**Triplex plunger pump for pressure washers**

**Who needs it and why**
Builders of professional pressure washers and small car washes need a high-pressure water pump with three plungers. Their customers repair pumps and expect to reuse the main parts.

**Market**
- 6,000 a year
- Middle price: above hobby pumps, below industrial ones

**Performance**
- At least 17 L/min delivered at 180 bar
- The machine's relief valve opens at 207 bar; the pump must withstand that
- Driven at 1,415 rpm by a 7.5 kW motor
- Cold water drawn from a tank beside the pump; hot water, up to 60 °C, arrives at 1 to 2 bar
- Washing in bursts, several hours a day

**Fits into**
- Pulley or coupling: 20 mm bore, 6 mm key, on the left or the right of the same pump
- Hoses: 1/2 NPT inlet, 3/8 NPT outlet (ASME B1.20.1), from either side
- Frame: four M8 bolts, 133 mm apart along the shaft and 100 to 180 mm apart the other way, depending on the machine
- Shaft 107 mm above the frame. Later machines need up to 140 mm, without a new main housing

**Limits**
- 290 mm along the shaft, 330 mm the other way, 200 mm high with the shaft at 107 mm, mounting parts included
- 12 kg without oil

**Use and service**
- Stands in spray and is hosed down daily
- A worn water seal must not put water into the oil
- Water seals, plungers and valves can be changed without opening the oil side
- Oil level visible from outside; oil changed with the pump in place
- No bare shaft turning on the undriven side

**Design reasoning**

Positions are in mm from the middle of the crankshaft: x toward the head, y along the shaft, z up.

## Bore, stroke and the force that follows

1. **18 mm bore, 18 mm stroke.** Three plungers sweep 3 × 254 mm² × 18 mm = 13.7 cm³ a turn, or 19.4 L/min at 1,415 rpm. That leaves 2.4 L/min for leakage and valve lag above the 17 L/min asked. At 207 bar each plunger carries 20.7 MPa × 254 mm² = 5.3 kN. Two alternatives sweep nearly the same volume:
   - 22 × 12 mm raises the force to 7.9 kN and cuts bearing life to under a third.
   - 14 × 30 mm lowers the force, but rubs the packings 67 % further each turn.

2. **A crankshaft, not a swashplate.** A 12° swashplate would need its plungers on an 85 mm circle for this stroke, which fits. But its head closes one end of the shaft, and the brief wants drive from either side. A crankshaft across the pump has two free ends.

## Carrying 5.3 kN in a small crankcase

3. **One-piece crankshaft, forged 42CrMo4.** The pins are 40 mm across, 9 mm off the axis and 120° apart. They sweep 58 mm, so the shaft passes through a 62 mm bearing bore and the crankcase needs no split. The worst bending comes with two neighbouring plungers under pressure: 6.8 kN × 47.5 mm − 5.3 kN × 22 mm = 206 N m at the edge of the middle pin. Where neck and pin overlap the section is 27 mm thick; taken as a 27 mm round, it sees 107 MPa before the fillets.

4. **Two 6305 bearings**, centred 59.5 mm each side of the middle. Averaged over a turn, each carries about 4.7 kN at 207 bar. With a 22.5 kN rating, (22.5/4.7)³ million turns is roughly 1,300 h.

5. **Split rods and separate crossheads.** A one-piece crankshaft needs split big ends. The rods are 62 mm between centres and lean 8.3° at most, so the side load is 5.3 kN × tan 8.3° = 0.77 kN. A 26 mm crosshead takes it in the oiled crankcase bore, which spares the plunger and its seals. The rods are die-cast A380 and run directly on the steel pins: 5.3 kN / (40 × 21 mm) = 6.3 MPa at the big end and 5.3 kN / (14 × 16 mm) = 24 MPa at the small end.

## Keeping water out of the oil

6. **A drained room between two sets of seals.** The oil seal's lip and the low-pressure water seal's lip are 29 mm apart, more than the 18 mm stroke, so no part of the moving surface touches both. A slinger sits between them, and a cast window under each plunger lets leaks fall out.

7. **Ceramic only where the water seals rub.** A bought alumina tube, 18 × 50 mm, is clamped to a nickel-plated brass plunger rod by an M6 retainer. Ceramic resists wear but should not be threaded, so it is only centred and clamped.

8. **Two V-packings per plunger**, backed by a brass seal case that passes their thrust to the crankcase. Water that seeps past them returns to the inlet through a 3 mm drilling, so the outer seal sees only feed pressure.

## Moving water through the head

9. **Inlet valves horizontal below, discharge valves upright above.** One 10 mm drilling, made through each discharge pocket, joins both valves and the plunger chamber. With both valves horizontal, that drilling would need its own plug, three more high-pressure joints. The chamber is 23 mm across, so water still passes round the plunger when it covers the drilling.

10. **Forged brass head, nickel plated.** A casting would be cheaper to shape, but pores could leak at 207 bar. The web between the 28 mm packing bores is 6 mm: with two lines under pressure it sees 20.7 × 28/6 = 97 MPa, against a yield of about 150 MPa. Between the discharge pockets a screw hole leaves only 2.5 mm on each side: 20.7 × 20/5 = 83 MPa. The packing bores are loaded afresh every turn, so fatigue governs there, not yield.

11. **Eight M8 screws.** Pressure on a 28 mm bore pushes the head off with 12.7 kN per line. With two neighbouring lines loaded, the pair of screws between them carries about 6.4 kN each. They engage 14.5 mm of aluminium thread.

12. **Six equal valve cartridges.** Each seat, disc, spring and cage comes out from outside after one plug is unscrewed. The disc lifts 2.5 mm, which opens π × 11.5 × 2.5 = 90 mm².

## Fitting left, right and different frames

13. **Bolted-on steel rails.** Longer cast legs would fix the shaft height for good. Rails 3 mm thick and 54.5 mm high set it at 107 mm. For 140 mm the same rail is drawn 33 mm taller, 87.5 mm, with its upper holes raised by as much, so it fits the same crankcase and bolts. Their slots accept bolts 71 to 201 mm apart.

14. **The same on both sides.** Both shaft ends have keyways, and both galleries have a port at each end; taper plugs close the unused ones. A steel cone covers the idle shaft end and fits either bearing cover.

15. **Oil care.** The rear cover carries a sight gauge and a drain plug. A vented cap closes the filler. A vent straight up through its dome would let a hose run water into the oil, so the dome is closed. A 1.5 mm hole leads from the cap's bore into the hollow ring under its hexagon, and six slots lead on from there under the corners. They reach 16.4 mm from the cap's axis and the boss only 15 mm, so they open downward past its edge: 6 × 3 × 1.4 = 25 mm², against 1.8 mm² in the hole. The hole starts 2.2 mm above the boss, so water that splashes into the ring runs out before it stands that high.

## How the pieces are made at 6,000 a year

- **Crankcase and covers:** die-cast A380, machined and painted. They need draft, even walls and machining stock.
- **Rods and caps:** die cast, then bored together as marked pairs.
- **Head:** hot forged, then drilled and bored straight from outside.
- **Crankshaft:** forged, quenched and tempered, then turned and ground.
- **Plunger rods, seal cases, valve plugs and valve seats:** turned from bar.
- **Crosshead pins:** turned, hardened and ground.
- **Discs, slingers, washers and rails:** stamped. The protector is deep drawn.
- **Retainers:** headed, with rolled threads.
- **Valve cages, seal retainers, adapters and filler caps:** moulded, with draft and thin walls. The filler cap's vent is drilled afterwards, through the mouth of its neck.
- **Springs:** coiled from stainless wire.

**Bought:** bearings, ceramic plungers, packings, lip seals, O-rings and back-up rings, screws, keys, sight gauge, pipe plugs and oil plugs.

## Assembly, from the crank outward

1. Pin the plunger rods to the connecting rods and slide them in from the rear.
2. Pass the crankshaft through a side bore, press on the bearings, and screw each cap to its own rod.
3. Fit the bearing covers, protector and rear cover.
4. From the front, fit oil seals, slingers, washers, plungers, retainers and seal retainers.
5. Load the head with adapters, packings, seal cases, valves and plugs; slide it over the plungers and tighten eight screws.
6. Fit side plug, filler cap, rails and key. Fill with oil and test on water.

## Check against the brief

| Target | Verdict |
|---|---|
| 17 L/min at 180 bar | To be tested; 19.4 L/min swept |
| Withstand 207 bar | To be tested; 97 MPa in the head between the packing bores, more where drillings cross. The brass's fatigue at both must be worked out before release |
| 7.5 kW motor | To be tested; 5.8 kW goes into the water at 180 bar, about 6.7 kW with friction. At 207 bar it is about 7.7 kW, over the motor's rating: the buyer must say how long the relief valve may stay open and whether the motor bears it, or the 9 mm throw must shrink |
| Cold from a tank, hot at 1 to 2 bar | To be tested; the way in costs an estimated 0.6 bar |
| Bursts, several hours a day | To be tested; bearings last about 2,000 h at 180 bar before belt pull, and the hours wanted are still to be asked of the buyer |
| Drive and hoses from either side | Met: 20 mm shaft ends with 6 mm keyways, 1/2 and 3/8 NPT ports, all on both sides |
| Frame bolts | Met: 133 mm, and 71 to 201 mm |
| Shaft height | Met: 107 mm, and 107 + 33 = 140 mm on the taller rails |
| 290 × 330 × 200 mm | Met: 261 × 300 × 181 mm |
| 12 kg | Met: 10.6 kg |
| Spray and daily hosing | To be tested: the filler cap's vent opens only downward, 1.4 mm wide past the edge of the boss. That it breathes and keeps the oil dry under a hose, also from below, is still to be shown, and so are the seals against spray |
| Water kept out of the oil | To be tested; the drained room is there |
| Service without opening the oil side | Met: all comes out at the head, and the oil seals stay in the crankcase |
| Main parts reused after repair | Not shown: crossheads run in the crankcase itself, and the rods' bare aluminium runs on the steel pins. Their wear must be measured, and liners added if it is too fast |
| Oil level visible, changed in place | Met: gauge and drain at the rear, filler on top |
| Idle shaft covered | Met: the shaft ends at 127 mm, the cone at 133.5 mm |
| Middle price | Not costed |

Weak spots still open:
- Bearing life is short for continuous work: about 2,000 h at 180 bar and 1,300 h at 207 bar, less with belt pull, which must be worked out for the buyer's pulley. If that is too short, a larger bearing must go in, with a larger box and wider cover screws.
- The rods have no replaceable shells, so a worn big end means a new rod and cap.
- The valve cage's mould has a steep shut-off that will wear.
- A thin sliver of metal stands beside each end pocket of the crankcase, where the outer seal case bores almost touch it. It is under 0.1 mm thick and can break off, so the pocket must be narrowed or moved outward.

design.py (build123d, millimetres) builds the pieces and their assembly, and ends with product, the parts list, where each made piece names the folder of its shop programs. Its other words: bodies: what moves as one, the first standing still; joins: how the copies of a body hold; joints: a tree, each at 0 in the pose drawn; holds_by: the pair that keeps a setting, or hand, or load; stops: copies that meet at the end of a range; loops: pins that close a linkage; springs: their two ends; order: each copy with the way it comes from, and how far; show: about six seconds of the product at work; yearly: how many are made in a year; spec: the ratings, loads, sizes and flows of such a product. Part 1 of 2:

FILE: design.py
"""Triplex plunger pump: 18 mm bore and stroke, 19 L/min at 1,415 rpm, 207 bar."""
import math
from functools import cache

from build123d import *


# Pump sizes run from the middle of the crankshaft: x toward the head, y along the shaft, z up.
AXIS_HEIGHT = 107
PITCH = 34
LINES = (-PITCH, 0, PITCH)  # the three plunger axes
THROW, ROD_CENTRES = 9, 62
PHASES = (0, 120, 240)
PLAY = 0.05  # running fits
STOCK = 0.5  # on the machined faces of die castings
DRAFT = 2
LEAD_IN = 0.6  # at 30 degrees, at the mouth of a bore that a seal is pushed into
GATE_FLAT = 0.6  # on the rim of a moulding, it keeps the gate's vestige off the bore

# Crankcase
CASE_REAR, CASE_FRONT, CASE_SIDE = -45, 132, 74
CASE_TOP, CASE_BOTTOM, CASE_TAPER = 52, -52, 1
REAR_HALF, REAR_SHOULDER, REAR_FLANGE_END = 58, 49.5, -30
FLANK = [(47, -56), (50, -38, 10), (56, -26, 6), (57, 0), (56, 25, 6), (44.5, 56)]  # y, z, radius at the rear face
SIDE_VIEW = [(-60, 60), (58, 52), (111, 28.5), (113, 22), (113, -22), (112, -28), (69, -48), (0, -49), (-60, -56)]  # x, z of roof and floor
CASE_EDGE, ROOF_BEND = 2.5, 15
OPENING = [(40, -47), (52, -27.5), (52, 27), (38, 46.5)]  # y, z of the oil room
WALL, ROOM_END = 4.5, 107
FLANGE_REAR, FLANGE_HALF, FLANGE_HIGH = 110, 58.5, 25.5
GUIDE_D, GUIDE_REAR, GUIDE_END, GUIDE_OUTSIDE, GUIDE_WEB, GUIDE_WINDOW = 26, 52, 101.5, 37, 29, (30, 22.5)
GLAND_D, GLAND_FLOOR, REGISTER_D, REGISTER_FLOOR = 28, 103, 33, 130
RELIEF_D, RELIEF_END, RELIEF_LEAD = 28.8, 109.5, 0.35  # the oil seal passes the weep window freely
WEEP_X, WEEP_WINDOW = 120, (15, 17)  # a cast window under each plunger
END_POCKET, END_POCKET_Y, END_POCKET_DEEP, SEAL_SLOT = (19, 5), 53, 20, 17  # the slot joins the three seal rooms
ROOF_POCKET, ROOF_POCKET_Z, ROOF_POCKET_END = (17, 4.4), 20.2, 124  # open to the oil room
BOX_CORE_AT, BOX_CORE_D, BOX_CORE_DEEP = (32.5, 16.5), 4.6, 17  # under the covers, they keep the corners of the bearing boxes sound
BOX_HALF, BOX_CORNER = 37, 8
FOOT_Z, FOOT_Y, FOOT_X, FOOT_D, LEG_OUTSIDE = -70, 40, (-20, 105), 15, 48
LEG_INSIDE, TIE_T, TIE_X = 43, 4, (-38.5, -23, 86, 102)  # a tie on each side of a rail bolt
FILLER_AT, FILLER_TOP, FILLER_D = (76, -17), 55.5, 30
FILLER_THREAD, FILLER_SEAT_D, FILLER_SEAT = 22, 22.8, 4.5  # M22 x 1.5
LEVEL_AT, LEVEL_FACE, LEVEL_TAPPED = (89, -15), 53.4, (9, 10.5)  # a plugged port into the oil, for a temperature probe
LEVEL_PAD_DEEP, LEVEL_PAD_WIDE = 7.5, 17  # behind that port, from its face: it carries the plug's thread
REAR_SCREWS = [(y, z) for y in (-50, 50) for z in (-44.5, 43)]
COVER_SCREW = 27
COVER_SCREWS = [(u, v) for u in (-COVER_SCREW, COVER_SCREW) for v in (-COVER_SCREW, COVER_SCREW)]
HEAD_SCREWS = [((k - 1.5) * PITCH, z) for z in (18, -18) for k in range(4)]
HEAD_TAPPED, COVER_TAPPED, REAR_TAPPED = (17, 21), (15, 19), (12, 14)  # thread, drilled
FOOT_TAPPED = [(13, 19), (13, 37)]  # rear, front

# Covers and protector
COVER_T, COVER_HUB_D, COVER_HUB, SPIGOT, SPIGOT_BORE = 4.5, 45, 7.5, 5.8, 53  # the spigots leave the shaft 0.4 of end float
SHAFT_SEAL = (25, 40, 7)
SHAFT_SEAL_Z, HUB_BORE = 6, 33
SPIGOT_GROOVE = (-4.3, -1.6)
REAR_T, REAR_BOSS, LIP_HIGH, LIP_WALL, LIP_PLAY = 5, 10, 3, 2.5, 0.3
REAR_GROOVE, REAR_GROOVE_OUT = 2.5, 2
GAUGE_THREAD, GAUGE_BOSS_D = 26, 35  # M26 x 1.5
DRAIN_Z, DRAIN_THREAD, DRAIN_BOSS_D, DRAIN_SEAT_D = -38, 13.157, 26, 17.2  # G 1/4
CONE_T, CONE_LONG, CONE_BASE_D, CONE_TIP_D, CONE_BEND = 0.8, 55, 50, 25, 4
CONE_FLANGE_R, EAR_R, TOOL_R = 29.5, 8, 75

# O-rings of 2 mm cord
CORD, GROOVE_DEEP, GROOVE_WIDE = 2, 1.55, 2.7

BEARING_D, BEARING_OD, BEARING_W, BEARING_Y, BALL_D, BALL_CIRCLE = 25, 62, 17, 51, 11.5, 43.5  # 6305
JOURNAL_D, BEARING_SEAT_D = BEARING_D + 0.01, BEARING_OD + 0.02  # k5 and H7: the outer rings slide
TRACK_D, TRACK_START = BEARING_D - 0.08, BEARING_Y + BEARING_W + 1  # h11: the bearing passes over the seal's track
SHAFT_D, SHAFT_END, JOURNAL_END, CENTRE_HOLE = 20, 127, 90, 3.5
KEY_W, KEY_L, KEY_DEEP, KEY_Y, KEYWAY_W = 6, 25, 3.5, 109, 5.98  # DIN 6885 A, P9
CRANKPIN_D, CRANKPIN_W, CRANKPIN_LAND, NECK_D, THROW_FILLET, STEP_FILLET = 40, 22, 23, 32, 2, 1
ROD_W, RING_R, LUG_W, LUG_TOP, ROD_LUG, CAP_LUG, ROD_SCREW_Y = 21, 25, 11, 31, 17, 15, 24.5
JOINT_W, JOINT_STEP, JOINT_PLAY, JOINT_RELIEF = 58, 2, 0.06, 0.8  # the cap sits between two lips of the rod, pushed against the marked one
CAP_OIL_D, EYE_OIL_D = 5, 3
EYE_R, SHANK_HALF, FORK_W, FORK_FLARE, FORK_GAP, FORK_FLOOR = 10, 7, 26, (28, 44), 10, ROD_CENTRES - 15
PIN_D, PIN_PLAY, PIN_TIGHT = 14, 0.03, 0.03
TAIL, TANG_END, CROSSHEAD_END, NOSE, NOSE_D, NOSE_END = -12, 11, 29.5, 57, 10, 62
NICKEL, CROSSHEAD_PLAY, PILOT_PLAY = 0.02, 0.04, 0.02  # the plunger rod is cut under size by its plating
PLUNGER_D, PLUNGER_L, PLUNGER_BORE, PLUNGER_PILOT = 18, 50, 6.1, 3.5
TANG_W, CAP_SPOT_D, NOSE_TAPPED = FORK_GAP - 2 * PLAY, 12, (16, 20)
WASHER_T, WASHER_BORE, SLINGER_D, KEYHOLE_D, KEYHOLE_SLOT = 1, 10.2, 22, 17.8, 3
RETAINER_L, RETAINER_FLANGE_D, RETAINER_FLANGE, RETAINER_AF, RETAINER_HEAD, RETAINER_THREAD = 60, 12.5, 3.2, 10, 6.2, 18
RETAINER_RECESS, RETAINER_SHANK_R = (10, 1.15), 2.95

ROD_SEAL, LOW_SEAL = (PLUNGER_D, GLAND_D, 6), (PLUNGER_D, 26, 5.5)
SLEEVE_BORE, SLEEVE_D, SLEEVE_RIM, SLEEVE_HOLE, SLEEVE_NOTCH = 23, 26.4, 5, 5, (5, 3)
CASE_FLANGE, FLANGE_CHAMFER, SEAL_CASE_L, SEAL_CASE_BORE = 8.9, 0.3, 20, 18.3
SEAL_CASE_GROOVE, LANTERN, LANTERN_D, LANTERN_HOLE = 10.5, (14.2, 16.7), 26, 2
VEE, PACKING_T, PACKING_FREE, ADAPTER_T = 2.2, 3.2, 3.35, 2.6  # a packing as fitted, and before the head screws squeeze it
PACKING_LIP, PACKING_HEEL, PACKING_SLOT = 0.3, 0.2, 1.6

# Head
HEAD_REAR, SCREW_SEAT, DOME_TIP, DOME_D, DOME_RISE = 139, 187.5, 196, 36, 6
PAD_HALF, PAD_FRONT, BOSS_D, SCREW_SPOT_D, CASE_SPOT_D = 54, 175, 16.5, 14, REGISTER_D + 0.5
TOWER_X, TOWER_TOP, TOWER_D = 172, 59, 38.6
INLET_Z, INLET_FACE, INLET_TOWER_D = -36, 198.5, 40.5
PORT_FACE, PORT_CHAMFER, SEAM = 66, 0.5, 0.35
OUTLET_AT, OUTLET_BOSS_D, INLET_AT, INLET_BOSS_D = (169, 35), 27, (145, -37), 30
# Ports to ASME B1.20.1: major diameter at the mouth, pitch, depth of the thread, drill
OUTLET_PORT, INLET_PORT = (17.055, 1.411, 12.5, 13.5), (21.223, 1.814, 15.5, 17)  # 3/8 NPT, 1/2 NPT
NPT_TAPER, NPT_HEIGHT, NPT_STEP, PORT_RUN_OUT = 1 / 16, 0.7, 2.6, 3  # on the diameter; in pitches; between gauged diameters; bored past the thread
OUTLET_PLUG, INLET_PLUG = (9, 12.5, 7.9, 6), (11.5, 14.5, 9.5, 7)  # screwed in, length, socket, its depth
OUTLET_GALLERY, INLET_GALLERY = (10, 33.5), (16, INLET_AT[1])  # diameter, z
PARTING_HIGH, PARTING_LOW, PARTING_RISE, FORGE_DRAFT, FORGE_STOCK = 170.5, INLET_AT[0], 3, 1.8, 1
PACKING_FLOOR = REGISTER_FLOOR + SEAL_CASE_L + 2 * PACKING_T + ADAPTER_T
CHAMBER_D, CHAMBER_END, RISER_D, RISER = 23, 186, 10, TOWER_TOP - INLET_Z - 5  # water passes round the plunger while it covers the riser
RETURN_X, RETURN_ANGLE, RETURN_D, RETURN_DEEP = REGISTER_FLOOR + sum(LANTERN) / 2, 27, 3, 20  # drilled through the mouth of the packing bore

# Valves; depths run from the face under the plug
PLUG_COLLAR_D, PLUG_COLLAR, PLUG_AF, PLUG_HIGH, PLUG_DIMPLE = 32, 4.5, 26, 12.5, (15, 5)
PLUG_THREAD, PLUG_THREAD_END, PLUG_NOSE, PLUG_GROOVE, BACKUP_T = 24, 9.5, 21, 15.4, 1.2  # M24 x 1.5
POCKET_D, POCKET, POCKET_TAPPED, THROAT_D = 21, 42, (11.8, 14.1), 11.5
SEAT_BORE_D, SEAT_BORE, SEAT_LEAD = 20, 7, 0.45  # the seat's O-ring passes the cross drillings freely
SEAT_TIP_D, SEAT_TIP_ANGLE, SEAT_TIP_EDGE = 16, 20, 0.2  # the lead-in for the O-ring on the seat's nose, to ISO 3601-2
SEAT_SHOULDER, SEAT_H, SEAT_LIP_D, BARB, SNAP_PLAY = 4.5, 7.5, 16, 0.4, 0.1
DISC_D, DISC_T, DISC_BOSS_D, DISC_BOSS, LIFT = 14.6, 3, 4.6, 1, 2.5
CAGE_D, CAGE_BORE, CAGE_GUIDE_D, CAGE_LEG, CAGE_WALL, CAGE_RING = 19.8, 16.7, 15.1, 3.5, 2, 1.5
CAGE_RIDGE, CAGE_CRUSH = 0.45, 0.05
CAGE_H = POCKET - PLUG_NOSE - SEAT_SHOULDER - CAGE_RIDGE + CAGE_CRUSH
SPRING_D, SPRING_WIRE, SPRING_FREE = 8, 0.6, 12.5
SPRING_L = SEAT_SHOULDER + CAGE_H - CAGE_WALL - SEAT_H - DISC_T

# Filler cap
CAP_AF, CAP_HEX, CAP_DOME_D, CAP_HIGH = 32, 7.5, 24, 18.5
CAP_NECK, CAP_BORE, CAP_GROOVE, CAP_GROOVE_D, VENT_D = 13, 16, (-4, -1), 19.6, 1.5
VENT_FROM, VENT_L = -8.2, 17.4  # drilled at 45 degrees through the mouth of the neck, from the axis into the hollow ring
VENT_SLOT, VENT_SLOT_R, VENT_SLOT_HIGH = (3.4, 3), 14.7, 2  # under the corners of the hexagon, they open downward past the boss

# Rails
RAIL_L, RAIL_H, RAIL_W, RAIL_T, RAIL_CORNER, RAIL_MIDDLE = 240, 54.5, 30.5, 3, 16, 31.5
RAIL_HOLE_Z, RAIL_HOLE_D, RAIL_BOLTS = 45, 9, (-62.5, 62.5)
RAIL_HOLES = (-100, *RAIL_BOLTS, 0, 100)
RAIL_SLOT, RAIL_SLOT_X = (22, 9), 31.25
BASE_SLOT, BASE_SLOT_AT = (75, 10), (68, 18.5)
RAIL_SEAT_TOP = RAIL_H - AXIS_HEIGHT + 0.3
CROSS_BOLTS = [(RAIL_MIDDLE + x, RAIL_HOLE_Z - AXIS_HEIGHT) for x in RAIL_BOLTS]

ON_FLOOR = (Align.CENTER, Align.CENTER, Align.MIN)
HANGING = (Align.CENTER, Align.CENTER, Align.MAX)
ALONG_X = Rot(0, 90, 0)  # lays a round piece's z along the plungers


def slope(degrees):
    return math.tan(math.radians(degrees))


def outline(corners, plane=Plane.XZ):
    """A closed outline; a third number rounds that corner."""
    with BuildSketch(plane) as shape:
        with BuildLine():
            Polyline(*[c[:2] for c in corners], close=True)
        make_face()
        for u, v, r in (c for c in corners if len(c) == 3):
            fillet(shape.vertices().sort_by_distance((u, v, 0))[0], r)
    return shape.sketch


def both_sides(corners):
    return [*corners, *[(-u, *rest) for u, *rest in reversed(corners)]]


def turned(*corners):
    """A round solid about z from the (radius, z) corners of its section."""
    with BuildPart() as solid:
        revolve(outline(corners), Axis.Z)
    return solid.part


def bored(*steps):
    """A stepped hole down from z = 0: (diameter, depth) from the widest on; it ends in a drill's point."""
    corners, top = [(0, 0)], 0
    for d, depth in steps:
        corners += [(d / 2, -top), (d / 2, -depth)]
        top = depth
    return turned(*corners, (0, -top - d / 2 * slope(20)))


def tapped(d, pitch, depths):
    return bored((d, depths[0]), (round(d - pitch + 0.01, 1), depths[1]))


def lead_in(d, wide=LEAD_IN):
    return turned((0, 0), (d / 2 + wide, 0), (d / 2 - 0.1, -(wide + 0.1) / slope(30)), (0, -(wide + 0.1) / slope(30)))


def facing(origin, normal):
    return Plane(origin, z_dir=normal).location


def hexagon(af, z0, z1):
    """A hexagon head whose top corners are turned off."""
    with BuildPart() as head:
        with BuildSketch(Plane.XY.offset(z0)):
            RegularPolygon(af / 2, 6, major_radius=False)
        extrude(amount=z1 - z0)
        add(turned((0, z0), (af * 0.6, z0), (af * 0.6, z1 - af * 0.11 * slope(30)), (af * 0.49, z1), (0, z1)), mode=Mode.INTERSECT)
    return head.part


def ring(bore, d, high):
    return turned((bore / 2, 0), (d / 2, 0), (d / 2, high), (bore / 2, high))


# ---------------------------------------------------------------- crankcase
REAR_FACE = Plane.YZ.offset(CASE_REAR)
REAR_STOCK = Plane.YZ.offset(CASE_REAR - STOCK)


def rear_outline(plane):
    """The rear flange and its cover: drafted sides, round corners and a crowned top."""
    side = REAR_HALF - 1.5
    with BuildSketch(plane) as shape:
        with BuildLine():
            Polyline((-side, REAR_SHOULDER), (-REAR_HALF, 0), (-side, CASE_BOTTOM), (side, CASE_BOTTOM), (REAR_HALF, 0), (side, REAR_SHOULDER))
            ThreePointArc((side, REAR_SHOULDER), (0, CASE_TOP), (-side, REAR_SHOULDER))
        make_face()
        fillet([v for v in shape.vertices() if abs(v.Y) > 1], 7)
    return shape.sketch


def opening(plane, grown=0):
    with BuildSketch(plane) as shape:
        add(outline(both_sides([(y, z, 6) for y, z in OPENING]), Plane.XY))
        if grown:
            offset(amount=grown)
    return shape.sketch


def drafted(corners, half_height):
    """A block that narrows up and down from the parting plane."""
    with BuildPart() as block:
        extrude(outline(corners, Plane.XY), half_height, both=True, taper=DRAFT)
    return block.part


def towers(plane, d, high, taper=0):
    """Three round towers on the plungers' pitch, blended into one another."""
    with BuildPart() as row:
        with BuildSketch() as circles:
            with GridLocations(PITCH, 0, 3, 1):
                Circle(d / 2)
            fillet([v for v in circles.vertices() if abs(abs(v.X) - PITCH / 2) < 0.01], 3)
        extrude(amount=high, taper=taper)
    return plane * row.part


@cache
def oil_room():
    """The room for crank and oil. Each crosshead runs in the roof and floor of a window, whose corners clear the rod's fork and let oil and air pass."""
    with BuildPart() as room:
        extrude(opening(REAR_STOCK), ROOM_END - CASE_REAR + STOCK, dir=(1, 0, 0), taper=CASE_TAPER)
        with BuildSketch(Plane.XZ):
            add(outline(SIDE_VIEW, Plane.XY))
            offset(amount=-WALL, kind=Kind.INTERSECTION)
        extrude(amount=CASE_SIDE, both=True, mode=Mode.INTERSECT)
        end_wall = Plane((ROOM_END + 1, 0, 0), (0, 1, 0), (-1, 0, 0))
        with BuildSketch(mode=Mode.PRIVATE) as web:
            Rectangle(2 * REAR_HALF, GUIDE_WEB)
            with GridLocations(PITCH, 0, 3, 1):
                Circle(GUIDE_OUTSIDE / 2)
        add(end_wall * extrude(web.sketch, ROOM_END + 1 - GUIDE_REAR, taper=1, mode=Mode.PRIVATE), mode=Mode.SUBTRACT)
        with BuildSketch(end_wall):  # the pad behind the side port runs on to the end wall, so that the core draws
            with Locations((-LEVEL_FACE, -LEVEL_AT[1])):
                RectangleRounded(2 * LEVEL_PAD_DEEP, LEVEL_PAD_WIDE, 3)
        extrude(amount=ROOM_END + 1 - LEVEL_AT[0] + LEVEL_PAD_WIDE / 2, taper=DRAFT, mode=Mode.SUBTRACT)
        with BuildSketch(Plane.YZ.offset(GUIDE_REAR - 1)):
            with GridLocations(PITCH, 0, 3, 1):
                Rectangle(*GUIDE_WINDOW)
        extrude(amount=GUIDE_END - GUIDE_REAR + 1, taper=1.4)
        with BuildSketch(Plane.YZ.offset(ROOF_POCKET_END)):
            with Locations([(y, ROOF_POCKET_Z) for y in LINES]):
                SlotOverall(*ROOF_POCKET)
        extrude(amount=GUIDE_REAR - 1 - ROOF_POCKET_END, taper=-CASE_TAPER)
    return room.part


def case_shell():
    """Roof, floor and flanks from the rear flange forward, with the filler boss."""
    length = FLANGE_REAR - CASE_REAR + 5
    with BuildPart(mode=Mode.PRIVATE) as flanks:
        extrude(outline(both_sides(FLANK), REAR_STOCK), length, dir=(1, 0, 0), taper=CASE_TAPER)
        add(drafted([(-60, -70), (REAR_FLANGE_END, -70), (REAR_FLANGE_END + 10, -35), (REAR_FLANGE_END + 10, 35), (REAR_FLANGE_END, 70), (-60, 70)], 60))
    with BuildPart() as shell:
        extrude(rear_outline(REAR_STOCK), length, dir=(1, 0, 0), taper=CASE_TAPER)
        add(flanks.part, mode=Mode.INTERSECT)
        extrude(outline(SIDE_VIEW), CASE_SIDE, both=True, mode=Mode.INTERSECT)
        fillet([e for e in shell.edges() if e.center().Z > 40 and e.center().X > 50], ROOF_BEND)
        fillet([e for e in shell.edges() if e.center().Z > 30 and e.center().X > 0 and abs(e.center().Y) > 40], CASE_EDGE)
        with Locations((*FILLER_AT, FILLER_TOP + STOCK)):
            Cone(FILLER_D / 2 + 0.8, FILLER_D / 2, 24, align=HANGING)
        fillet(shell.edges(Select.NEW), CASE_EDGE)
    return shell.part


def case_legs():
    """Two skirts with a leg at each end, the four feet, and the ties that take the squeeze of the rail bolts."""
    (rear, front), low = FOOT_X, FOOT_Z - STOCK
    with BuildPart() as legs:
        extrude(outline([(-43.5, -30), (-42, low), (rear + 9, low), (6, -49.8), (66, -49), (front - 22, low), (front, low), (front + 1, -24), (60, -24)]), 60, both=True)
        extrude(outline([(LEG_INSIDE - 1.2, -20), (LEG_INSIDE, low), (LEG_OUTSIDE + STOCK, low), (LEG_OUTSIDE + 1.3, -20)], Plane.YZ), 150, both=True, mode=Mode.INTERSECT)
        with Locations([(x, FOOT_Y, low) for x in FOOT_X]):
            Cone(FOOT_D / 2, FOOT_D / 2 + 0.6, -20 - low, align=ON_FLOOR)
        mirror(about=Plane.XZ)
        for x in TIE_X:
            extrude(outline([(x + u, z) for u, z in both_sides([(TIE_T / 2, low + 1.5), (TIE_T / 2 + 0.8, -29)])]), LEG_INSIDE + 1, both=True)
    return legs.part


def weep_windows():
    with BuildPart() as windows:
        with BuildSketch(Plane.XY.offset(-FLANGE_HIGH - 1)):
            with Locations([(WEEP_X, y) for y in LINES]):
                RectangleRounded(*WEEP_WINDOW, 4)
        extrude(amount=FLANGE_HIGH - 7, taper=3)
    return windows.part


def front_pockets():
    with BuildPart() as pockets:
        with BuildSketch(Plane.YZ.offset(CASE_FRONT + 1)):
            with GridLocations(2 * END_POCKET_Y, 0, 2, 1):
                SlotOverall(*END_POCKET, rotation=90)
        extrude(amount=-END_POCKET_DEEP - 1, taper=1.5)
        with BuildSketch(Plane.YZ.offset(CASE_FRONT + 1)):
            Rectangle(2 * PITCH, SEAL_SLOT)
        extrude(amount=RELIEF_END - CASE_FRONT - 1, taper=1)
    return pockets.part

def box_cores(side):
    u, v = BOX_CORE_AT
    with BuildPart() as cores:
        with BuildSketch(Plane((0, side * (CASE_SIDE + 1), 0), (1, 0, 0), (0, -side, 0))):
            with PolarLocations(0, 4), Locations((u, v), (v, u)):
                Circle(BOX_CORE_D / 2)
        extrude(amount=BOX_CORE_DEEP + 1, taper=1.5)
    return cores.part

@cache
def case_body():
    """The outside of the crankcase as cast."""
    with BuildPart(mode=Mode.PRIVATE) as flange:
        add(drafted([(FLANGE_REAR - 1, -FLANGE_HALF), (140, -FLANGE_HALF), (140, FLANGE_HALF), (FLANGE_REAR - 1, FLANGE_HALF)], FLANGE_HIGH))
        fillet([e for e in flange.edges().filter_by(Axis.X) if abs(e.center().Z) > 1], 6)
        split(bisect_by=Plane.YZ.offset(CASE_FRONT + STOCK), keep=Keep.BOTTOM)
    with BuildPart() as case:
        add([case_shell(), flange.part, case_legs()])
        # bearing boxes, their blends into the flanks, and the side ribs
        edge = BOX_HALF - BOX_CORNER
        extrude(outline(both_sides([(edge, -BOX_HALF, 3), (BOX_HALF, -edge, 3), (BOX_HALF + 0.8, 0), (BOX_HALF, edge, 3), (edge, BOX_HALF, 3)])), CASE_SIDE + STOCK, both=True)
        with BuildSketch():
            with BuildLine():
                for s in (-1, 1):
                    RadiusArc((BOX_HALF - 0.5, s * 64), (47, s * 54.5), -s * 10.5)
                Polyline((BOX_HALF - 0.5, 64), (30, 64), (30, -64), (BOX_HALF - 0.5, -64))
                Line((47, 54.5), (47, -54.5))
            make_face()
        extrude(amount=25, both=True, taper=DRAFT)
        add(Solid.make_loft([outline(both_sides([(y - 3, -3.5), (y, -1), (y, 1), (y - 3, 3.5)]), Plane.YZ.offset(x)).wire()
                             for x, y in ((BOX_HALF + 5, 55.8), (FLANGE_REAR + 1, FLANGE_HALF - 1))], ruled=True))
    return case.part


@cache
def make_crankcase():
    with BuildPart() as case:
        add(case_body())
        add([oil_room(), weep_windows(), front_pockets(), box_cores(-1), box_cores(1)], mode=Mode.SUBTRACT)
        with Locations((CASE_REAR, 0, FOOT_Z)):  # faced all round
            Box(CASE_FRONT - CASE_REAR, 2 * CASE_SIDE, FILLER_TOP - FOOT_Z, align=(Align.MIN, Align.CENTER, Align.MIN), mode=Mode.INTERSECT)
        with Locations([(0, s * (LEG_OUTSIDE + 5), RAIL_SEAT_TOP) for s in (-1, 1)]):  # seats of the rails
            Box(300, 10, 30, align=HANGING, mode=Mode.SUBTRACT)
        with Locations(Plane.XZ):
            Cylinder(BEARING_SEAT_D / 2, 2 * CASE_SIDE, mode=Mode.SUBTRACT)
            with Locations(CROSS_BOLTS):
                Hole(RAIL_HOLE_D / 2)
        with Locations([facing((0, s * CASE_SIDE, 0), (0, s, 0)) for s in (-1, 1)]):
            add(lead_in(BEARING_SEAT_D), mode=Mode.SUBTRACT)
        with Locations([facing((u, s * CASE_SIDE, v), (0, s, 0)) for s in (-1, 1) for u, v in COVER_SCREWS]):
            add(tapped(8, 1.25, COVER_TAPPED), mode=Mode.SUBTRACT)
        with Locations([facing((CASE_FRONT, y, 0), (1, 0, 0)) for y in LINES]):
            add(bored((REGISTER_D, CASE_FRONT - REGISTER_FLOOR), (RELIEF_D, CASE_FRONT - RELIEF_END), (GLAND_D, CASE_FRONT - GLAND_FLOOR), (GUIDE_D, CASE_FRONT - GUIDE_REAR + 1)), mode=Mode.SUBTRACT)
            add(Pos(0, 0, RELIEF_END - CASE_FRONT) * lead_in(GLAND_D, RELIEF_LEAD), mode=Mode.SUBTRACT)
        with Locations([facing((CASE_FRONT, y, z), (1, 0, 0)) for y, z in HEAD_SCREWS]):
            add(tapped(8, 1.25, HEAD_TAPPED), mode=Mode.SUBTRACT)
        with Locations([facing((CASE_REAR, y, z), (-1, 0, 0)) for y, z in REAR_SCREWS]):
            add(tapped(6, 1, REAR_TAPPED), mode=Mode.SUBTRACT)
        for x, depths in zip(FOOT_X, FOOT_TAPPED):
            with Locations([facing((x, y, FOOT_Z), (0, 0, -1)) for y in (-FOOT_Y, FOOT_Y)]):
                add(tapped(8, 1.25, depths), mode=Mode.SUBTRACT)
        with Locations((*FILLER_AT, FILLER_TOP)):
            add(bored((FILLER_SEAT_D, FILLER_SEAT), (FILLER_THREAD, 25)) + lead_in(FILLER_SEAT_D), mode=Mode.SUBTRACT)
        with Locations(facing((LEVEL_AT[0], -LEVEL_FACE - 3, LEVEL_AT[1]), (0, -1, 0))):
            add(bored((13, 3), (8, 3 + LEVEL_TAPPED[0]), (7, 3 + LEVEL_TAPPED[1])), mode=Mode.SUBTRACT)
    return case.part


# ---------------------------------------------------------------- covers
def cover_plate():
    edge = BOX_HALF - BOX_CORNER
    return outline(both_sides([(edge, -BOX_HALF, 3), (BOX_HALF, -edge, 3), (BOX_HALF, edge, 3), (edge, BOX_HALF, 3)]), Plane.XY)


def make_bearing_cover(stock=0):
    seal_r, spigot_r, groove_r = SHAFT_SEAL[1] / 2 - stock, (BEARING_OD - PLAY) / 2 + stock, BEARING_OD / 2 - GROOVE_DEEP
    groove = [] if stock else [(spigot_r, SPIGOT_GROOVE[1]), (groove_r, SPIGOT_GROOVE[1]), (groove_r, SPIGOT_GROOVE[0]), (spigot_r, SPIGOT_GROOVE[0])]
    end = [(spigot_r - 0.3, -SPIGOT - stock)] if stock else [(spigot_r, 0.5 - SPIGOT), (spigot_r - 0.5, -SPIGOT)]
    with BuildPart() as cover:
        extrude(cover_plate(), COVER_T, dir=(0, 0, 1), taper=3)
        if stock:
            extrude(cover_plate(), stock, dir=(0, 0, -1))
        Hole(BEARING_D)
        add(turned((HUB_BORE / 2, SHAFT_SEAL_Z - stock), (HUB_BORE / 2 + 0.2, COVER_HUB), (COVER_HUB_D / 2 - 0.3, COVER_HUB, 1), (COVER_HUB_D / 2, COVER_T),
                   (spigot_r, COVER_T), (spigot_r, 0), *groove, *end, (SPIGOT_BORE / 2, -SPIGOT - stock), (SPIGOT_BORE / 2 - 0.5, -1.5),
                   (seal_r, -1.5), (seal_r - 0.7 * stock, SHAFT_SEAL_Z - stock)))
        if not stock:
            add(facing((0, 0, -1.5), (0, 0, -1)) * lead_in(SHAFT_SEAL[1]), mode=Mode.SUBTRACT)
        with Locations(COVER_SCREWS):
            add(turned((0, -1), (4.4, -1), (4.8, COVER_T), (0, COVER_T)), mode=Mode.SUBTRACT)
    return cover.part


def make_rear_cover(stock=0):
    with BuildPart() as cover:
        extrude(rear_outline(Plane.XY), REAR_T, dir=(0, 0, -1), taper=3)
        if stock:
            extrude(rear_outline(Plane.XY), stock, dir=(0, 0, 1))
        extrude(opening(Plane.XY, stock - LIP_PLAY), LIP_HIGH, dir=(0, 0, 1), taper=3 if stock else 0)  # cast with draft, milled square
        extrude(opening(Plane.XY.offset(LIP_HIGH), -LIP_PLAY - LIP_WALL), LIP_HIGH + 1, dir=(0, 0, -1), taper=5, mode=Mode.SUBTRACT)
        for z, d in ((0, GAUGE_BOSS_D), (DRAIN_Z, DRAIN_BOSS_D)):
            with Locations((0, z, 1 - REAR_T)):
                Cone(d / 2, d / 2 + 0.5, REAR_BOSS - REAR_T + 1 + stock, align=HANGING)
        with Locations(REAR_SCREWS):
            add(turned((0, 1), (3.2, 1), (3.6, -REAR_T), (0, -REAR_T)), mode=Mode.SUBTRACT)
        if not stock:
            extrude(opening(Plane.XY, REAR_GROOVE_OUT + REAR_GROOVE / 2) - opening(Plane.XY, REAR_GROOVE_OUT - REAR_GROOVE / 2), GROOVE_DEEP, dir=(0, 0, -1), mode=Mode.SUBTRACT)
            Hole(GAUGE_THREAD / 2)
            with Locations(facing((0, DRAIN_Z, -REAR_BOSS), (0, 0, -1))):
                add(bored((DRAIN_SEAT_D, GROOVE_DEEP), (DRAIN_THREAD, 15)), mode=Mode.SUBTRACT)
    return cover.part


def cone_side(skin):
    """(radius, z) along the protector's inside (skin 0) or outside (skin CONE_T), from the tip to the flange."""
    return [(0, CONE_LONG - CONE_T + skin), (CONE_TIP_D / 2 - CONE_T + skin, CONE_LONG - CONE_T + skin, CONE_BEND - CONE_T + skin),
            (CONE_BASE_D / 2 - CONE_T + skin, skin, CONE_BEND - skin), (TOOL_R, skin)]


def make_protector():
    ear = COVER_SCREW * math.sqrt(2)
    with BuildPart() as protector:
        add(turned(*cone_side(CONE_T), *reversed(cone_side(0))))
        with BuildSketch():
            turn = math.degrees(math.acos((CONE_FLANGE_R - EAR_R) / ear))
            Circle(CONE_FLANGE_R)
            with GridLocations(2 * ear, 0, 2, 1):
                Circle(EAR_R)
            hub, tip = Vector(CONE_FLANGE_R, 0).rotate(Axis.Z, turn), Vector(ear, 0) + Vector(EAR_R, 0).rotate(Axis.Z, turn)
            Polygon(*both_sides([(hub.X, -hub.Y), (tip.X, -tip.Y), (tip.X, tip.Y), (hub.X, hub.Y)]), align=None)
            with GridLocations(2 * ear + 20, 0, 2, 1):
                SlotCenterToCenter(20, 8.5, mode=Mode.SUBTRACT)
        extrude(amount=CONE_LONG, mode=Mode.INTERSECT)
    return protector.part


def cap_hollows():
    """The ring that is cored out of the hexagon, the slots that let it breathe past the edge of the boss, and the bore."""
    r = FILLER_THREAD / 2
    with BuildPart() as slots:
        with BuildSketch():
            with PolarLocations(VENT_SLOT_R, 6):
                Rectangle(*VENT_SLOT)
        extrude(amount=VENT_SLOT_HIGH, taper=DRAFT)
    return [turned((r + 0.4, 0), (r + 2.4, 0), (r + 2.2, CAP_HEX - 2.5), (r + 0.6, CAP_HEX - 2.5)),
            slots.part,
            turned((0, -CAP_NECK), (CAP_BORE / 2 + 0.3, -CAP_NECK), (CAP_BORE / 2, CAP_HIGH - 3.5, 5), (0, CAP_HIGH - 2.5))]


def make_filler_cap(blank=False):
    r, (g0, g1) = FILLER_THREAD / 2, CAP_GROOVE
    neck = [(r + 0.2, -CAP_NECK), (r + 0.4, 0)] if blank else [(r - 1, -CAP_NECK), (r, 1 - CAP_NECK), (r, g0), (CAP_GROOVE_D / 2, g0), (CAP_GROOVE_D / 2, g1), (r, g1), (r, 0)]
    with BuildPart() as cap:
        with BuildSketch():
            RegularPolygon(CAP_AF / 2, 6, major_radius=False)
        extrude(amount=CAP_HEX, taper=1)
        add(turned((0, 0), (19, 0), (19, CAP_HEX - 2.5), (CAP_AF / 2 - 0.5, CAP_HEX), (0, CAP_HEX)), mode=Mode.INTERSECT)
        add(turned((0, -CAP_NECK), *neck, (CAP_DOME_D / 2 + 0.2, 1), (CAP_DOME_D / 2, CAP_HIGH - 1.5, 7.5), (0, CAP_HIGH)))
        add(cap_hollows(), mode=Mode.SUBTRACT)
        if not blank:  # the vent rises outward between two slots, so that oil drains back
            with Locations(facing((0, 0, VENT_FROM), (0, -1, -1))):
                add(bored((VENT_D, VENT_L)), mode=Mode.SUBTRACT)
    return cap.part


def make_rail(shaft_height=AXIS_HEIGHT):
    """Later machines take make_rail(140): its top and upper holes rise with the shaft."""
    rise = shaft_height - AXIS_HEIGHT
    high, hole_z = RAIL_H + rise, RAIL_HOLE_Z + rise
    with BuildPart() as rail:
        extrude(outline([(0, high), (0, 0, 2 * RAIL_T), (RAIL_W, 0), (RAIL_W, RAIL_T), (RAIL_T, RAIL_T, RAIL_T), (RAIL_T, high)], Plane.YZ), RAIL_L / 2, both=True)
        fillet(rail.edges().filter_by(Axis.Y).group_by(Axis.Z)[-1], RAIL_CORNER)
        fillet(rail.edges().filter_by(Axis.Z).group_by(Axis.Y)[-1], RAIL_CORNER)
        with BuildSketch(Plane.XZ):
            with Locations([(x, hole_z) for x in RAIL_HOLES]):
                Circle(RAIL_HOLE_D / 2)
            with Locations([(s * RAIL_SLOT_X, hole_z) for s in (-1, 1)]):
                SlotOverall(*RAIL_SLOT)
        extrude(amount=-RAIL_T, mode=Mode.SUBTRACT)
        with BuildSketch():
            with Locations([(s * BASE_SLOT_AT[0], BASE_SLOT_AT[1]) for s in (-1, 1)]):
                SlotOverall(*BASE_SLOT)
        extrude(amount=RAIL_T, mode=Mode.SUBTRACT)
    return rail.part


# ---------------------------------------------------------------- crank drive
CRANKPINS = [(THROW * math.cos(math.radians(a)), y, THROW * math.sin(math.radians(a))) for a, y in zip(PHASES, LINES)]
SHAFT_STEPS = [(SHAFT_D / 2 - 1, SHAFT_END), (SHAFT_D / 2, SHAFT_END - 1), (SHAFT_D / 2, JOURNAL_END, STEP_FILLET), (BEARING_D / 2 - 1, JOURNAL_END), (TRACK_D / 2, JOURNAL_END - 3),
               (TRACK_D / 2, TRACK_START), (JOURNAL_D / 2, TRACK_START), (JOURNAL_D / 2, BEARING_Y, STEP_FILLET), (NECK_D / 2, BEARING_Y)]


def make_crankshaft():
    """Three discs on a neck, each turned down to its eccentric pin; necks and pins both end in fillets."""
    neck, disc, pin, side = NECK_D / 2, THROW + CRANKPIN_D / 2 + 1, (CRANKPIN_D - PLAY) / 2, CRANKPIN_W / 2
    half = [(0, SHAFT_END - CENTRE_HOLE), (CENTRE_HOLE * slope(30), SHAFT_END), *SHAFT_STEPS]
    discs = [c for y in reversed(LINES) for c in ((neck, y + side, THROW_FILLET), (disc, y + side), (disc, y - side), (neck, y - side, THROW_FILLET))]
    wall = CRANKPIN_LAND / 2 + THROW_FILLET
    with BuildPart() as shaft:
        with Locations(Plane.XZ):
            add(turned(*half, *discs, *[(r, -y, *rest) for r, y, *rest in reversed(half)]))
        with Locations([facing(at, (0, 1, 0)) for at in CRANKPINS]):
            add(turned((pin, -wall, THROW_FILLET), (2 * disc, -wall), (2 * disc, wall), (pin, wall, THROW_FILLET)), mode=Mode.SUBTRACT)
        with BuildSketch(Plane.XY.offset(SHAFT_D / 2 - KEY_DEEP)):
            with GridLocations(0, 2 * KEY_Y, 1, 2):
                SlotOverall(KEY_L, KEYWAY_W, rotation=90)
        extrude(amount=KEY_DEEP, mode=Mode.SUBTRACT)
    return shaft.part


def big_end(lug, back):
    """Half the ring and its two lugs, from so far behind the joint on toward +x."""
    with BuildPart() as half:
        add(turned((0, -ROD_W / 2), (RING_R - 0.4, -ROD_W / 2), (RING_R, 0), (RING_R - 0.4, ROD_W / 2), (0, ROD_W / 2)))
        add(drafted([(-5, -LUG_TOP), (lug, -LUG_TOP, 2), (lug, LUG_TOP, 2), (-5, LUG_TOP)], LUG_W / 2))
        split(bisect_by=Plane.YZ.offset(-back))
    return half.part


def big_end_bore():
    """Its edges are bevelled at the joint: the two grooves take in oil and spread it across the crankpin."""
    edge = CRANKPIN_D / 2 + JOINT_RELIEF
    with BuildPart() as bore:
        with BuildSketch():
            Circle(CRANKPIN_D / 2)
            Polygon((0, edge), (-3, edge - 3), (-3, 3 - edge), (0, -edge), (3, 3 - edge), (3, edge - 3), align=None)
        extrude(amount=ROD_W, both=True)
    return bore.part


def fork_core():
    """The cast slot that parts the rod's shank into two cheeks."""
    tip = ROD_CENTRES + EYE_R + 1
    return extrude(outline(both_sides([(FORK_GAP / 2 - 1.2, RING_R + 1.5), (FORK_GAP / 2 - 0.3, tip), (FORK_GAP / 2 - 0.3, tip + 40)]), Plane.ZX), 22, both=True, mode=Mode.PRIVATE)


EYE_OIL_HOLES = [(ROD_CENTRES, EYE_R, s * (FORK_W + FORK_GAP) / 4) for s in (-1, 1)]


def make_connecting_rod(stock=0):
    shank = [(15, 18), (32, SHANK_HALF), (ROD_CENTRES, SHANK_HALF)]
    with BuildPart() as rod:
        with BuildSketch():
            with Locations((ROD_CENTRES, 0)):
                Circle(EYE_R)
            Polygon(*[(x, -y) for x, y in shank], *reversed(shank), align=None)
        extrude(amount=FORK_W / 2, both=True, taper=DRAFT)
        extrude(outline(both_sides([(ROD_W / 2, 0), (ROD_W / 2, FORK_FLARE[0]), (FORK_W / 2, FORK_FLARE[1]), (FORK_W / 2, 80)]), Plane.ZX), 20, both=True, mode=Mode.INTERSECT)
        add(big_end(ROD_LUG, JOINT_STEP + stock))
        with Locations((-stock, 0)):
            Box(5, JOINT_W - 2 * stock, 2 * ROD_W, align=(Align.MAX, Align.CENTER, Align.CENTER), mode=Mode.SUBTRACT)
        if not stock:
            add([big_end_bore(), fork_core()], mode=Mode.SUBTRACT)
            with Locations((FORK_FLOOR, 0)):
                Box(40, 50, FORK_GAP, align=(Align.MIN, Align.CENTER, Align.CENTER), mode=Mode.SUBTRACT)
            with Locations((ROD_CENTRES, 0)):
                Hole(PIN_D / 2)
            with Locations([facing(at, (0, 1, 0)) for at in EYE_OIL_HOLES]):
                Hole(EYE_OIL_D / 2)
            with Locations([facing((0, s * ROD_SCREW_Y, 0), (-1, 0, 0)) for s in (-1, 1)]):
                add(bored((6, ROD_LUG + 1)), mode=Mode.SUBTRACT)
    return rod.part


def make_rod_cap():
    with BuildPart() as cap:
        add(big_end(CAP_LUG + STOCK, 0))
        add(big_end_bore(), mode=Mode.SUBTRACT)
        with Locations([(0, s * ((JOINT_W - JOINT_PLAY) / 2 + 5)) for s in (-1, 1)]):
            Box(2 * (JOINT_STEP + STOCK), 10, ROD_W, mode=Mode.SUBTRACT)
        with Locations([facing((CAP_LUG + 10, s * ROD_SCREW_Y, 0), (1, 0, 0)) for s in (-1, 1)]):
            add(bored((CAP_SPOT_D, 10), (6.6, CAP_LUG + 11)), mode=Mode.SUBTRACT)
        with Locations(Plane.YZ):  # feeds the unloaded side of the crankpin
            Hole(CAP_OIL_D / 2)
    return cap.part


PIN_R, PIN_SEAT_D = (PIN_D - PIN_PLAY) / 2, round(PIN_D - PIN_PLAY - PIN_TIGHT, 2)
PIN_SIDE = [(PIN_R - 0.2, FORK_W / 2), (PIN_R, FORK_W / 2 - 0.6), (PIN_R, -FORK_W / 2)]


def make_crosshead_pin():
    return turned((0, FORK_W / 2), *PIN_SIDE, (0, -FORK_W / 2))


PILOT_R, SHANK_R, CROSSHEAD_R = (d / 2 - NICKEL for d in (NOSE_D - PILOT_PLAY, PLUNGER_D, GUIDE_D - CROSSHEAD_PLAY))
PLUNGER_ROD_SIDE = [(PILOT_R - 0.3, NOSE_END), (PILOT_R, NOSE_END - 0.3), (PILOT_R, NOSE), (SHANK_R - 0.6, NOSE), (SHANK_R, NOSE - 1.6), (SHANK_R, CROSSHEAD_END),
                    (CROSSHEAD_R - 0.6, CROSSHEAD_END), (CROSSHEAD_R, CROSSHEAD_END - 0.6), (CROSSHEAD_R, TAIL)]


def make_plunger_rod():
    """Its nose passes through slinger and washer and centres the plunger."""
    with BuildPart() as rod:
        add(turned((0, NOSE_END), *PLUNGER_ROD_SIDE, (0, TAIL)))
        with Locations([(0, s * (TANG_W / 2 + 5), TANG_END) for s in (-1, 1)]):
            Box(30, 10, 30, align=HANGING, mode=Mode.SUBTRACT)
        with Locations(Plane.XZ):
            Hole(PIN_SEAT_D / 2)
        with Locations((0, 0, NOSE_END)):
            add(tapped(6, 1, NOSE_TAPPED), mode=Mode.SUBTRACT)
    return rod.part


def make_slinger():
    return ring(WASHER_BORE, SLINGER_D, WASHER_T)


def make_keyhole_washer():
    with BuildPart() as washer:
        add(ring(WASHER_BORE, KEYHOLE_D, WASHER_T))
        Box(KEYHOLE_SLOT, KEYHOLE_D, 5, align=(Align.CENTER, Align.MIN, Align.CENTER), mode=Mode.SUBTRACT)
    return washer.part

def make_plunger():
    with BuildPart() as plunger:
        add(ring(PLUNGER_BORE, PLUNGER_D, PLUNGER_L))
        chamfer(plunger.edges().filter_by(GeomType.CIRCLE).group_by(SortBy.RADIUS)[-1], 0.6)
        Cylinder(NOSE_D / 2, PLUNGER_PILOT, align=ON_FLOOR, mode=Mode.SUBTRACT)
    return plunger.part


def make_plunger_retainer():
    (d, deep), flange, thread = RETAINER_RECESS, RETAINER_FLANGE_D / 2, RETAINER_THREAD - RETAINER_L
    with BuildPart() as retainer:
        add(turned((0, -RETAINER_L), (3, -RETAINER_L), (3, thread), (RETAINER_SHANK_R, thread), (RETAINER_SHANK_R, deep), (d / 2, deep), (d / 2, 0), (flange, 0), (flange, RETAINER_FLANGE), (0, RETAINER_FLANGE)))
        add(hexagon(RETAINER_AF, RETAINER_FLANGE, RETAINER_HEAD))
    return retainer.part


# ---------------------------------------------------------------- plunger seals
VEE_R = (PLUNGER_D + GLAND_D) / 4

SLEEVE_L = REGISTER_FLOOR - GLAND_FLOOR - ROD_SEAL[2]
SLEEVE_HOLE_Z = WEEP_X - REGISTER_FLOOR + SLEEVE_L


def vee(z):
    """The V face of a packing, from the inside outward."""
    return [(VEE_R - VEE, z), (VEE_R, z - VEE), (VEE_R + VEE, z)]


def sleeve_notches():
    with BuildPart() as notches:
        with PolarLocations(0, 3):
            wide, deep = SLEEVE_NOTCH
            add(extrude(outline(both_sides([(wide / 2 + 0.2, 0), (wide / 2, deep)])), GLAND_D, both=True, mode=Mode.PRIVATE))
    return notches.part


def make_seal_retainer():
    """One of six notches is always low, and only the rim fills the bore, so a leak reaches the weep window however the sleeve is turned."""
    rim = SLEEVE_L - SLEEVE_RIM
    with BuildPart() as sleeve:
        add(turned((SLEEVE_BORE / 2 + 0.2, 0), (SLEEVE_D / 2 - 0.2, 0), (SLEEVE_D / 2, rim), (RELIEF_D / 2 - 0.2, rim), (RELIEF_D / 2 - 0.1, SLEEVE_L), (SLEEVE_BORE / 2, SLEEVE_L)))
        add(sleeve_notches(), mode=Mode.SUBTRACT)
        with Locations(facing((0, 0, SLEEVE_HOLE_Z), (1, 0, 0))):
            Hole(SLEEVE_HOLE / 2)
    return sleeve.part


SEAL_CASE_R, SEAL_CASE_FLANGE_D = (GLAND_D - PLAY) / 2, REGISTER_D - PLAY


def make_seal_case():
    r, flange, groove, (l0, l1) = SEAL_CASE_R, SEAL_CASE_FLANGE_D / 2, GLAND_D / 2 - GROOVE_DEEP, LANTERN
    g0, g1 = SEAL_CASE_GROOVE, SEAL_CASE_GROOVE + GROOVE_WIDE
    with BuildPart() as case:
        add(turned((LOW_SEAL[1] / 2, 0), (flange - FLANGE_CHAMFER, 0), (flange, FLANGE_CHAMFER), (flange, CASE_FLANGE), (r, CASE_FLANGE), (r, g0), (groove, g0), (groove, g1), (r, g1),
                   (r, l0), (LANTERN_D / 2, l0), (LANTERN_D / 2, l1), (r, l1), (r, SEAL_CASE_L), *reversed(vee(SEAL_CASE_L)), (SEAL_CASE_BORE / 2, SEAL_CASE_L),
                   (SEAL_CASE_BORE / 2, LOW_SEAL[2]), (LOW_SEAL[1] / 2, LOW_SEAL[2])))
        add(facing((0, 0, 0), (0, 0, -1)) * lead_in(LOW_SEAL[1], RELIEF_LEAD), mode=Mode.SUBTRACT)
        with Locations(facing((0, 0, (l0 + l1) / 2), (1, 0, 0))):
            Hole(LANTERN_HOLE / 2)
    return case.part


def make_packing():
    """Drawn free. The slim heel, the slot between the lips and their bevelled ends leave it room when it is squeezed."""
    half, top, slot = (GLAND_D - PLUNGER_D) / 4, PACKING_FREE, PACKING_SLOT / 2
    side = [(VEE, 0), (half - PACKING_HEEL, 0), (half - PACKING_HEEL, top / 3), (half + PACKING_LIP, top - 0.8), (half + PACKING_LIP, top - 0.5), (VEE, top),
            (slot, top - VEE + slot), (slot, top - VEE - 0.8)]
    return turned((VEE_R, -VEE), *[(VEE_R + u, z) for u, z in both_sides(side)])


def make_adapter():
    inner, outer, (a, _, b) = PLUNGER_D / 2 + 0.15, GLAND_D / 2 - 0.15, vee(0)
    with BuildPart() as adapter:
        add(turned((inner, 0), a, (VEE_R - 0.3, 0.3 - VEE), (VEE_R + 0.3, 0.3 - VEE), b, (outer, 0), (outer, ADAPTER_T), (inner, ADAPTER_T)))
        split(bisect_by=Plane.YZ.offset(outer - GATE_FLAT), keep=Keep.BOTTOM)
    return adapter.part


# ---------------------------------------------------------------- head
def gallery(at, d, turn):
    end = PORT_FACE + FORGE_STOCK
    return Location((at[0], 0, at[1]), (90, 0, turn)) * turned((0, -end - 1), (d / 2, -end, 2), (d / 2, end, 2), (0, end + 1))


def ridged(parting, x0, x1, half_wide, half_high):
    """A block of the head that narrows both ways from the parting."""
    with BuildPart() as block:
        for x in (x0, x1):
            with BuildSketch(Plane.YZ.offset(parting)):
                Rectangle(2 * half_wide, 2 * half_high)
            extrude(amount=x - parting, taper=DRAFT)
    return block.part


def dome():
    """The end of a plunger chamber."""
    rim = (DOME_D / 2 - 0.3, DOME_TIP - DOME_RISE)
    with BuildPart() as solid:
        with BuildSketch(Plane.XZ) as half:
            with BuildLine():
                Polyline((0, DOME_TIP), (0, 160), (DOME_D / 2 + 0.3, 160), rim)
                TangentArc((0, DOME_TIP), rim, tangent=(1, 0))
            make_face()
            fillet(half.vertices().sort_by_distance((*rim, 0))[0], 9)
        revolve(axis=Axis.Z)
    return solid.part


def boss_blend():
    """Fills the crease between an outer inlet tower and the screw boss above it."""
    y, z = HEAD_SCREWS[-1]
    with BuildPart() as blend:
        with BuildSketch() as pair:
            with Locations((PITCH, INLET_Z)):
                Circle(INLET_TOWER_D / 2 - 0.5)
            with Locations((y, z)):
                Circle(BOSS_D / 2 - 0.1)
            fillet(pair.vertices().sort_by_distance((y, z - BOSS_D / 2, 0))[0], 3)
        extrude(amount=SCREW_SEAT - 1 - PARTING_LOW, taper=DRAFT)
    return Plane.YZ.offset(PARTING_LOW) * blend.part


def pad_seam():
    """What is left of the flash where the stepped parting crosses a side of the head."""
    parting = [(PARTING_HIGH, 14), (PARTING_HIGH, PARTING_RISE / 2), (PARTING_LOW, -PARTING_RISE / 2), (PARTING_LOW, -14)]
    with BuildPart() as seam:
        with BuildLine(Plane.XZ) as path:
            Polyline(parting)
        with BuildSketch(Plane((PARTING_HIGH, 0, 14))):
            Polygon((-1.2, PAD_HALF - 1.5), (1.2, PAD_HALF - 1.5), (0, PAD_HALF + SEAM), align=None)
        sweep(path=path.wire(), transition=Transition.RIGHT)
    return seam.part


@cache
def head_forging():
    lean, rear, top = slope(FORGE_DRAFT), HEAD_REAR - FORGE_STOCK, TOWER_TOP + FORGE_STOCK + 1.2
    with BuildPart(mode=Mode.PRIVATE) as upper:  # discharge towers and gallery
        add(towers(Plane((TOWER_X, 0, 13), (0, 1, 0), (0, 0, 1)), TOWER_D, top - 13))
        fillet(upper.edges().group_by(Axis.Z)[0] + upper.edges().group_by(Axis.Z)[-1], 7)
        add(gallery(OUTLET_AT, OUTLET_BOSS_D, -90))
        fillet(upper.edges(Select.NEW), 2.5)
        with Locations(Location((TOWER_X, 0, OUTLET_AT[1]), (90, 0, -90))):  # the gallery swells between the towers
            Cylinder(OUTLET_BOSS_D / 2 + 0.5, 2 * PITCH)
        extrude(outline([(PARTING_HIGH - 30, top - 1.7), (PARTING_HIGH, top - 0.1), (PARTING_HIGH + 30, top - 1.7), (PARTING_HIGH, 90)]), 70, both=True, mode=Mode.SUBTRACT)
    with BuildPart(mode=Mode.PRIVATE) as lower:  # inlet towers and gallery
        add(towers(Plane((rear - 1, 0, INLET_Z), (0, 1, 0), (1, 0, 0)), INLET_TOWER_D, INLET_FACE + FORGE_STOCK - rear + 1, DRAFT))
        fillet(lower.edges().group_by(Axis.X)[0], 7.5)
        fillet(lower.edges().group_by(Axis.X)[-1], 3)
        add(gallery(INLET_AT, INLET_BOSS_D, 90))
        fillet(lower.edges(Select.NEW), 2.5)
    with BuildPart(mode=Mode.PRIVATE) as domes:
        with Locations([Pos(0, y, 0) * ALONG_X for y in LINES]):
            add(dome())
        fillet([e for e in domes.edges() if abs(abs(e.center().Y) - PITCH / 2) < 0.01 and e.center().X > 161], 2)
    with BuildPart() as head:
        add([upper.part, lower.part, domes.part])
        add([boss_blend(), boss_blend().mirror(Plane.XZ)])
        step = Plane(((PARTING_HIGH + PARTING_LOW) / 2, 0, 0), z_dir=(-PARTING_RISE, 0, PARTING_HIGH - PARTING_LOW))
        add(ridged(PARTING_HIGH, rear, PAD_FRONT, PAD_HALF, 20).split(step, Keep.TOP))
        add(ridged(PARTING_LOW, rear, PAD_FRONT, PAD_HALF, 24).split(step, Keep.BOTTOM))
        add(ridged(PARTING_HIGH, 160, SCREW_SEAT - 0.5, PITCH + 13, 23))  # webs between domes, towers and bosses
        add(ridged(PARTING_HIGH, 160, SCREW_SEAT - 4, PITCH + 16, 16))
        for y, z in HEAD_SCREWS:
            x, x0, x1, r = PARTING_HIGH if z > 0 else PARTING_LOW, CASE_FRONT - FORGE_STOCK, SCREW_SEAT + FORGE_STOCK, BOSS_D / 2
            with Locations(Pos(0, y, z) * ALONG_X):
                add(turned((0, x0), (r - (x - x0) * lean, x0, 1.5), (r, x), (r - (x1 - x) * lean, x1, 1.5), (0, x1)))
                if z < 0 and abs(y) > PITCH:
                    add(turned((0, x - 1.2), (r - 1.5, x - 1.2), (r + SEAM, x), (r - 1.5, x + 1.2), (0, x + 1.2)))
        add([pad_seam(), pad_seam().mirror(Plane.XZ)])
        with Locations(facing((TOWER_X + TOWER_D / 2 + 0.3, 0, 33), (1, 0, 0))):  # round pad on the middle tower
            Cone(5.3, 5, 3, align=HANGING)
    return head.part


def valve_pocket(*throat):
    pocket = bored((PLUG_THREAD, POCKET_TAPPED[0]), (PLUG_THREAD - 1.5, POCKET_TAPPED[1]), (POCKET_D, POCKET - SEAT_BORE), (SEAT_BORE_D, POCKET), *throat)
    return pocket + Pos(0, 0, -POCKET_TAPPED[1]) * lead_in(POCKET_D) + Pos(0, 0, SEAT_BORE - POCKET) * lead_in(SEAT_BORE_D, SEAT_LEAD)
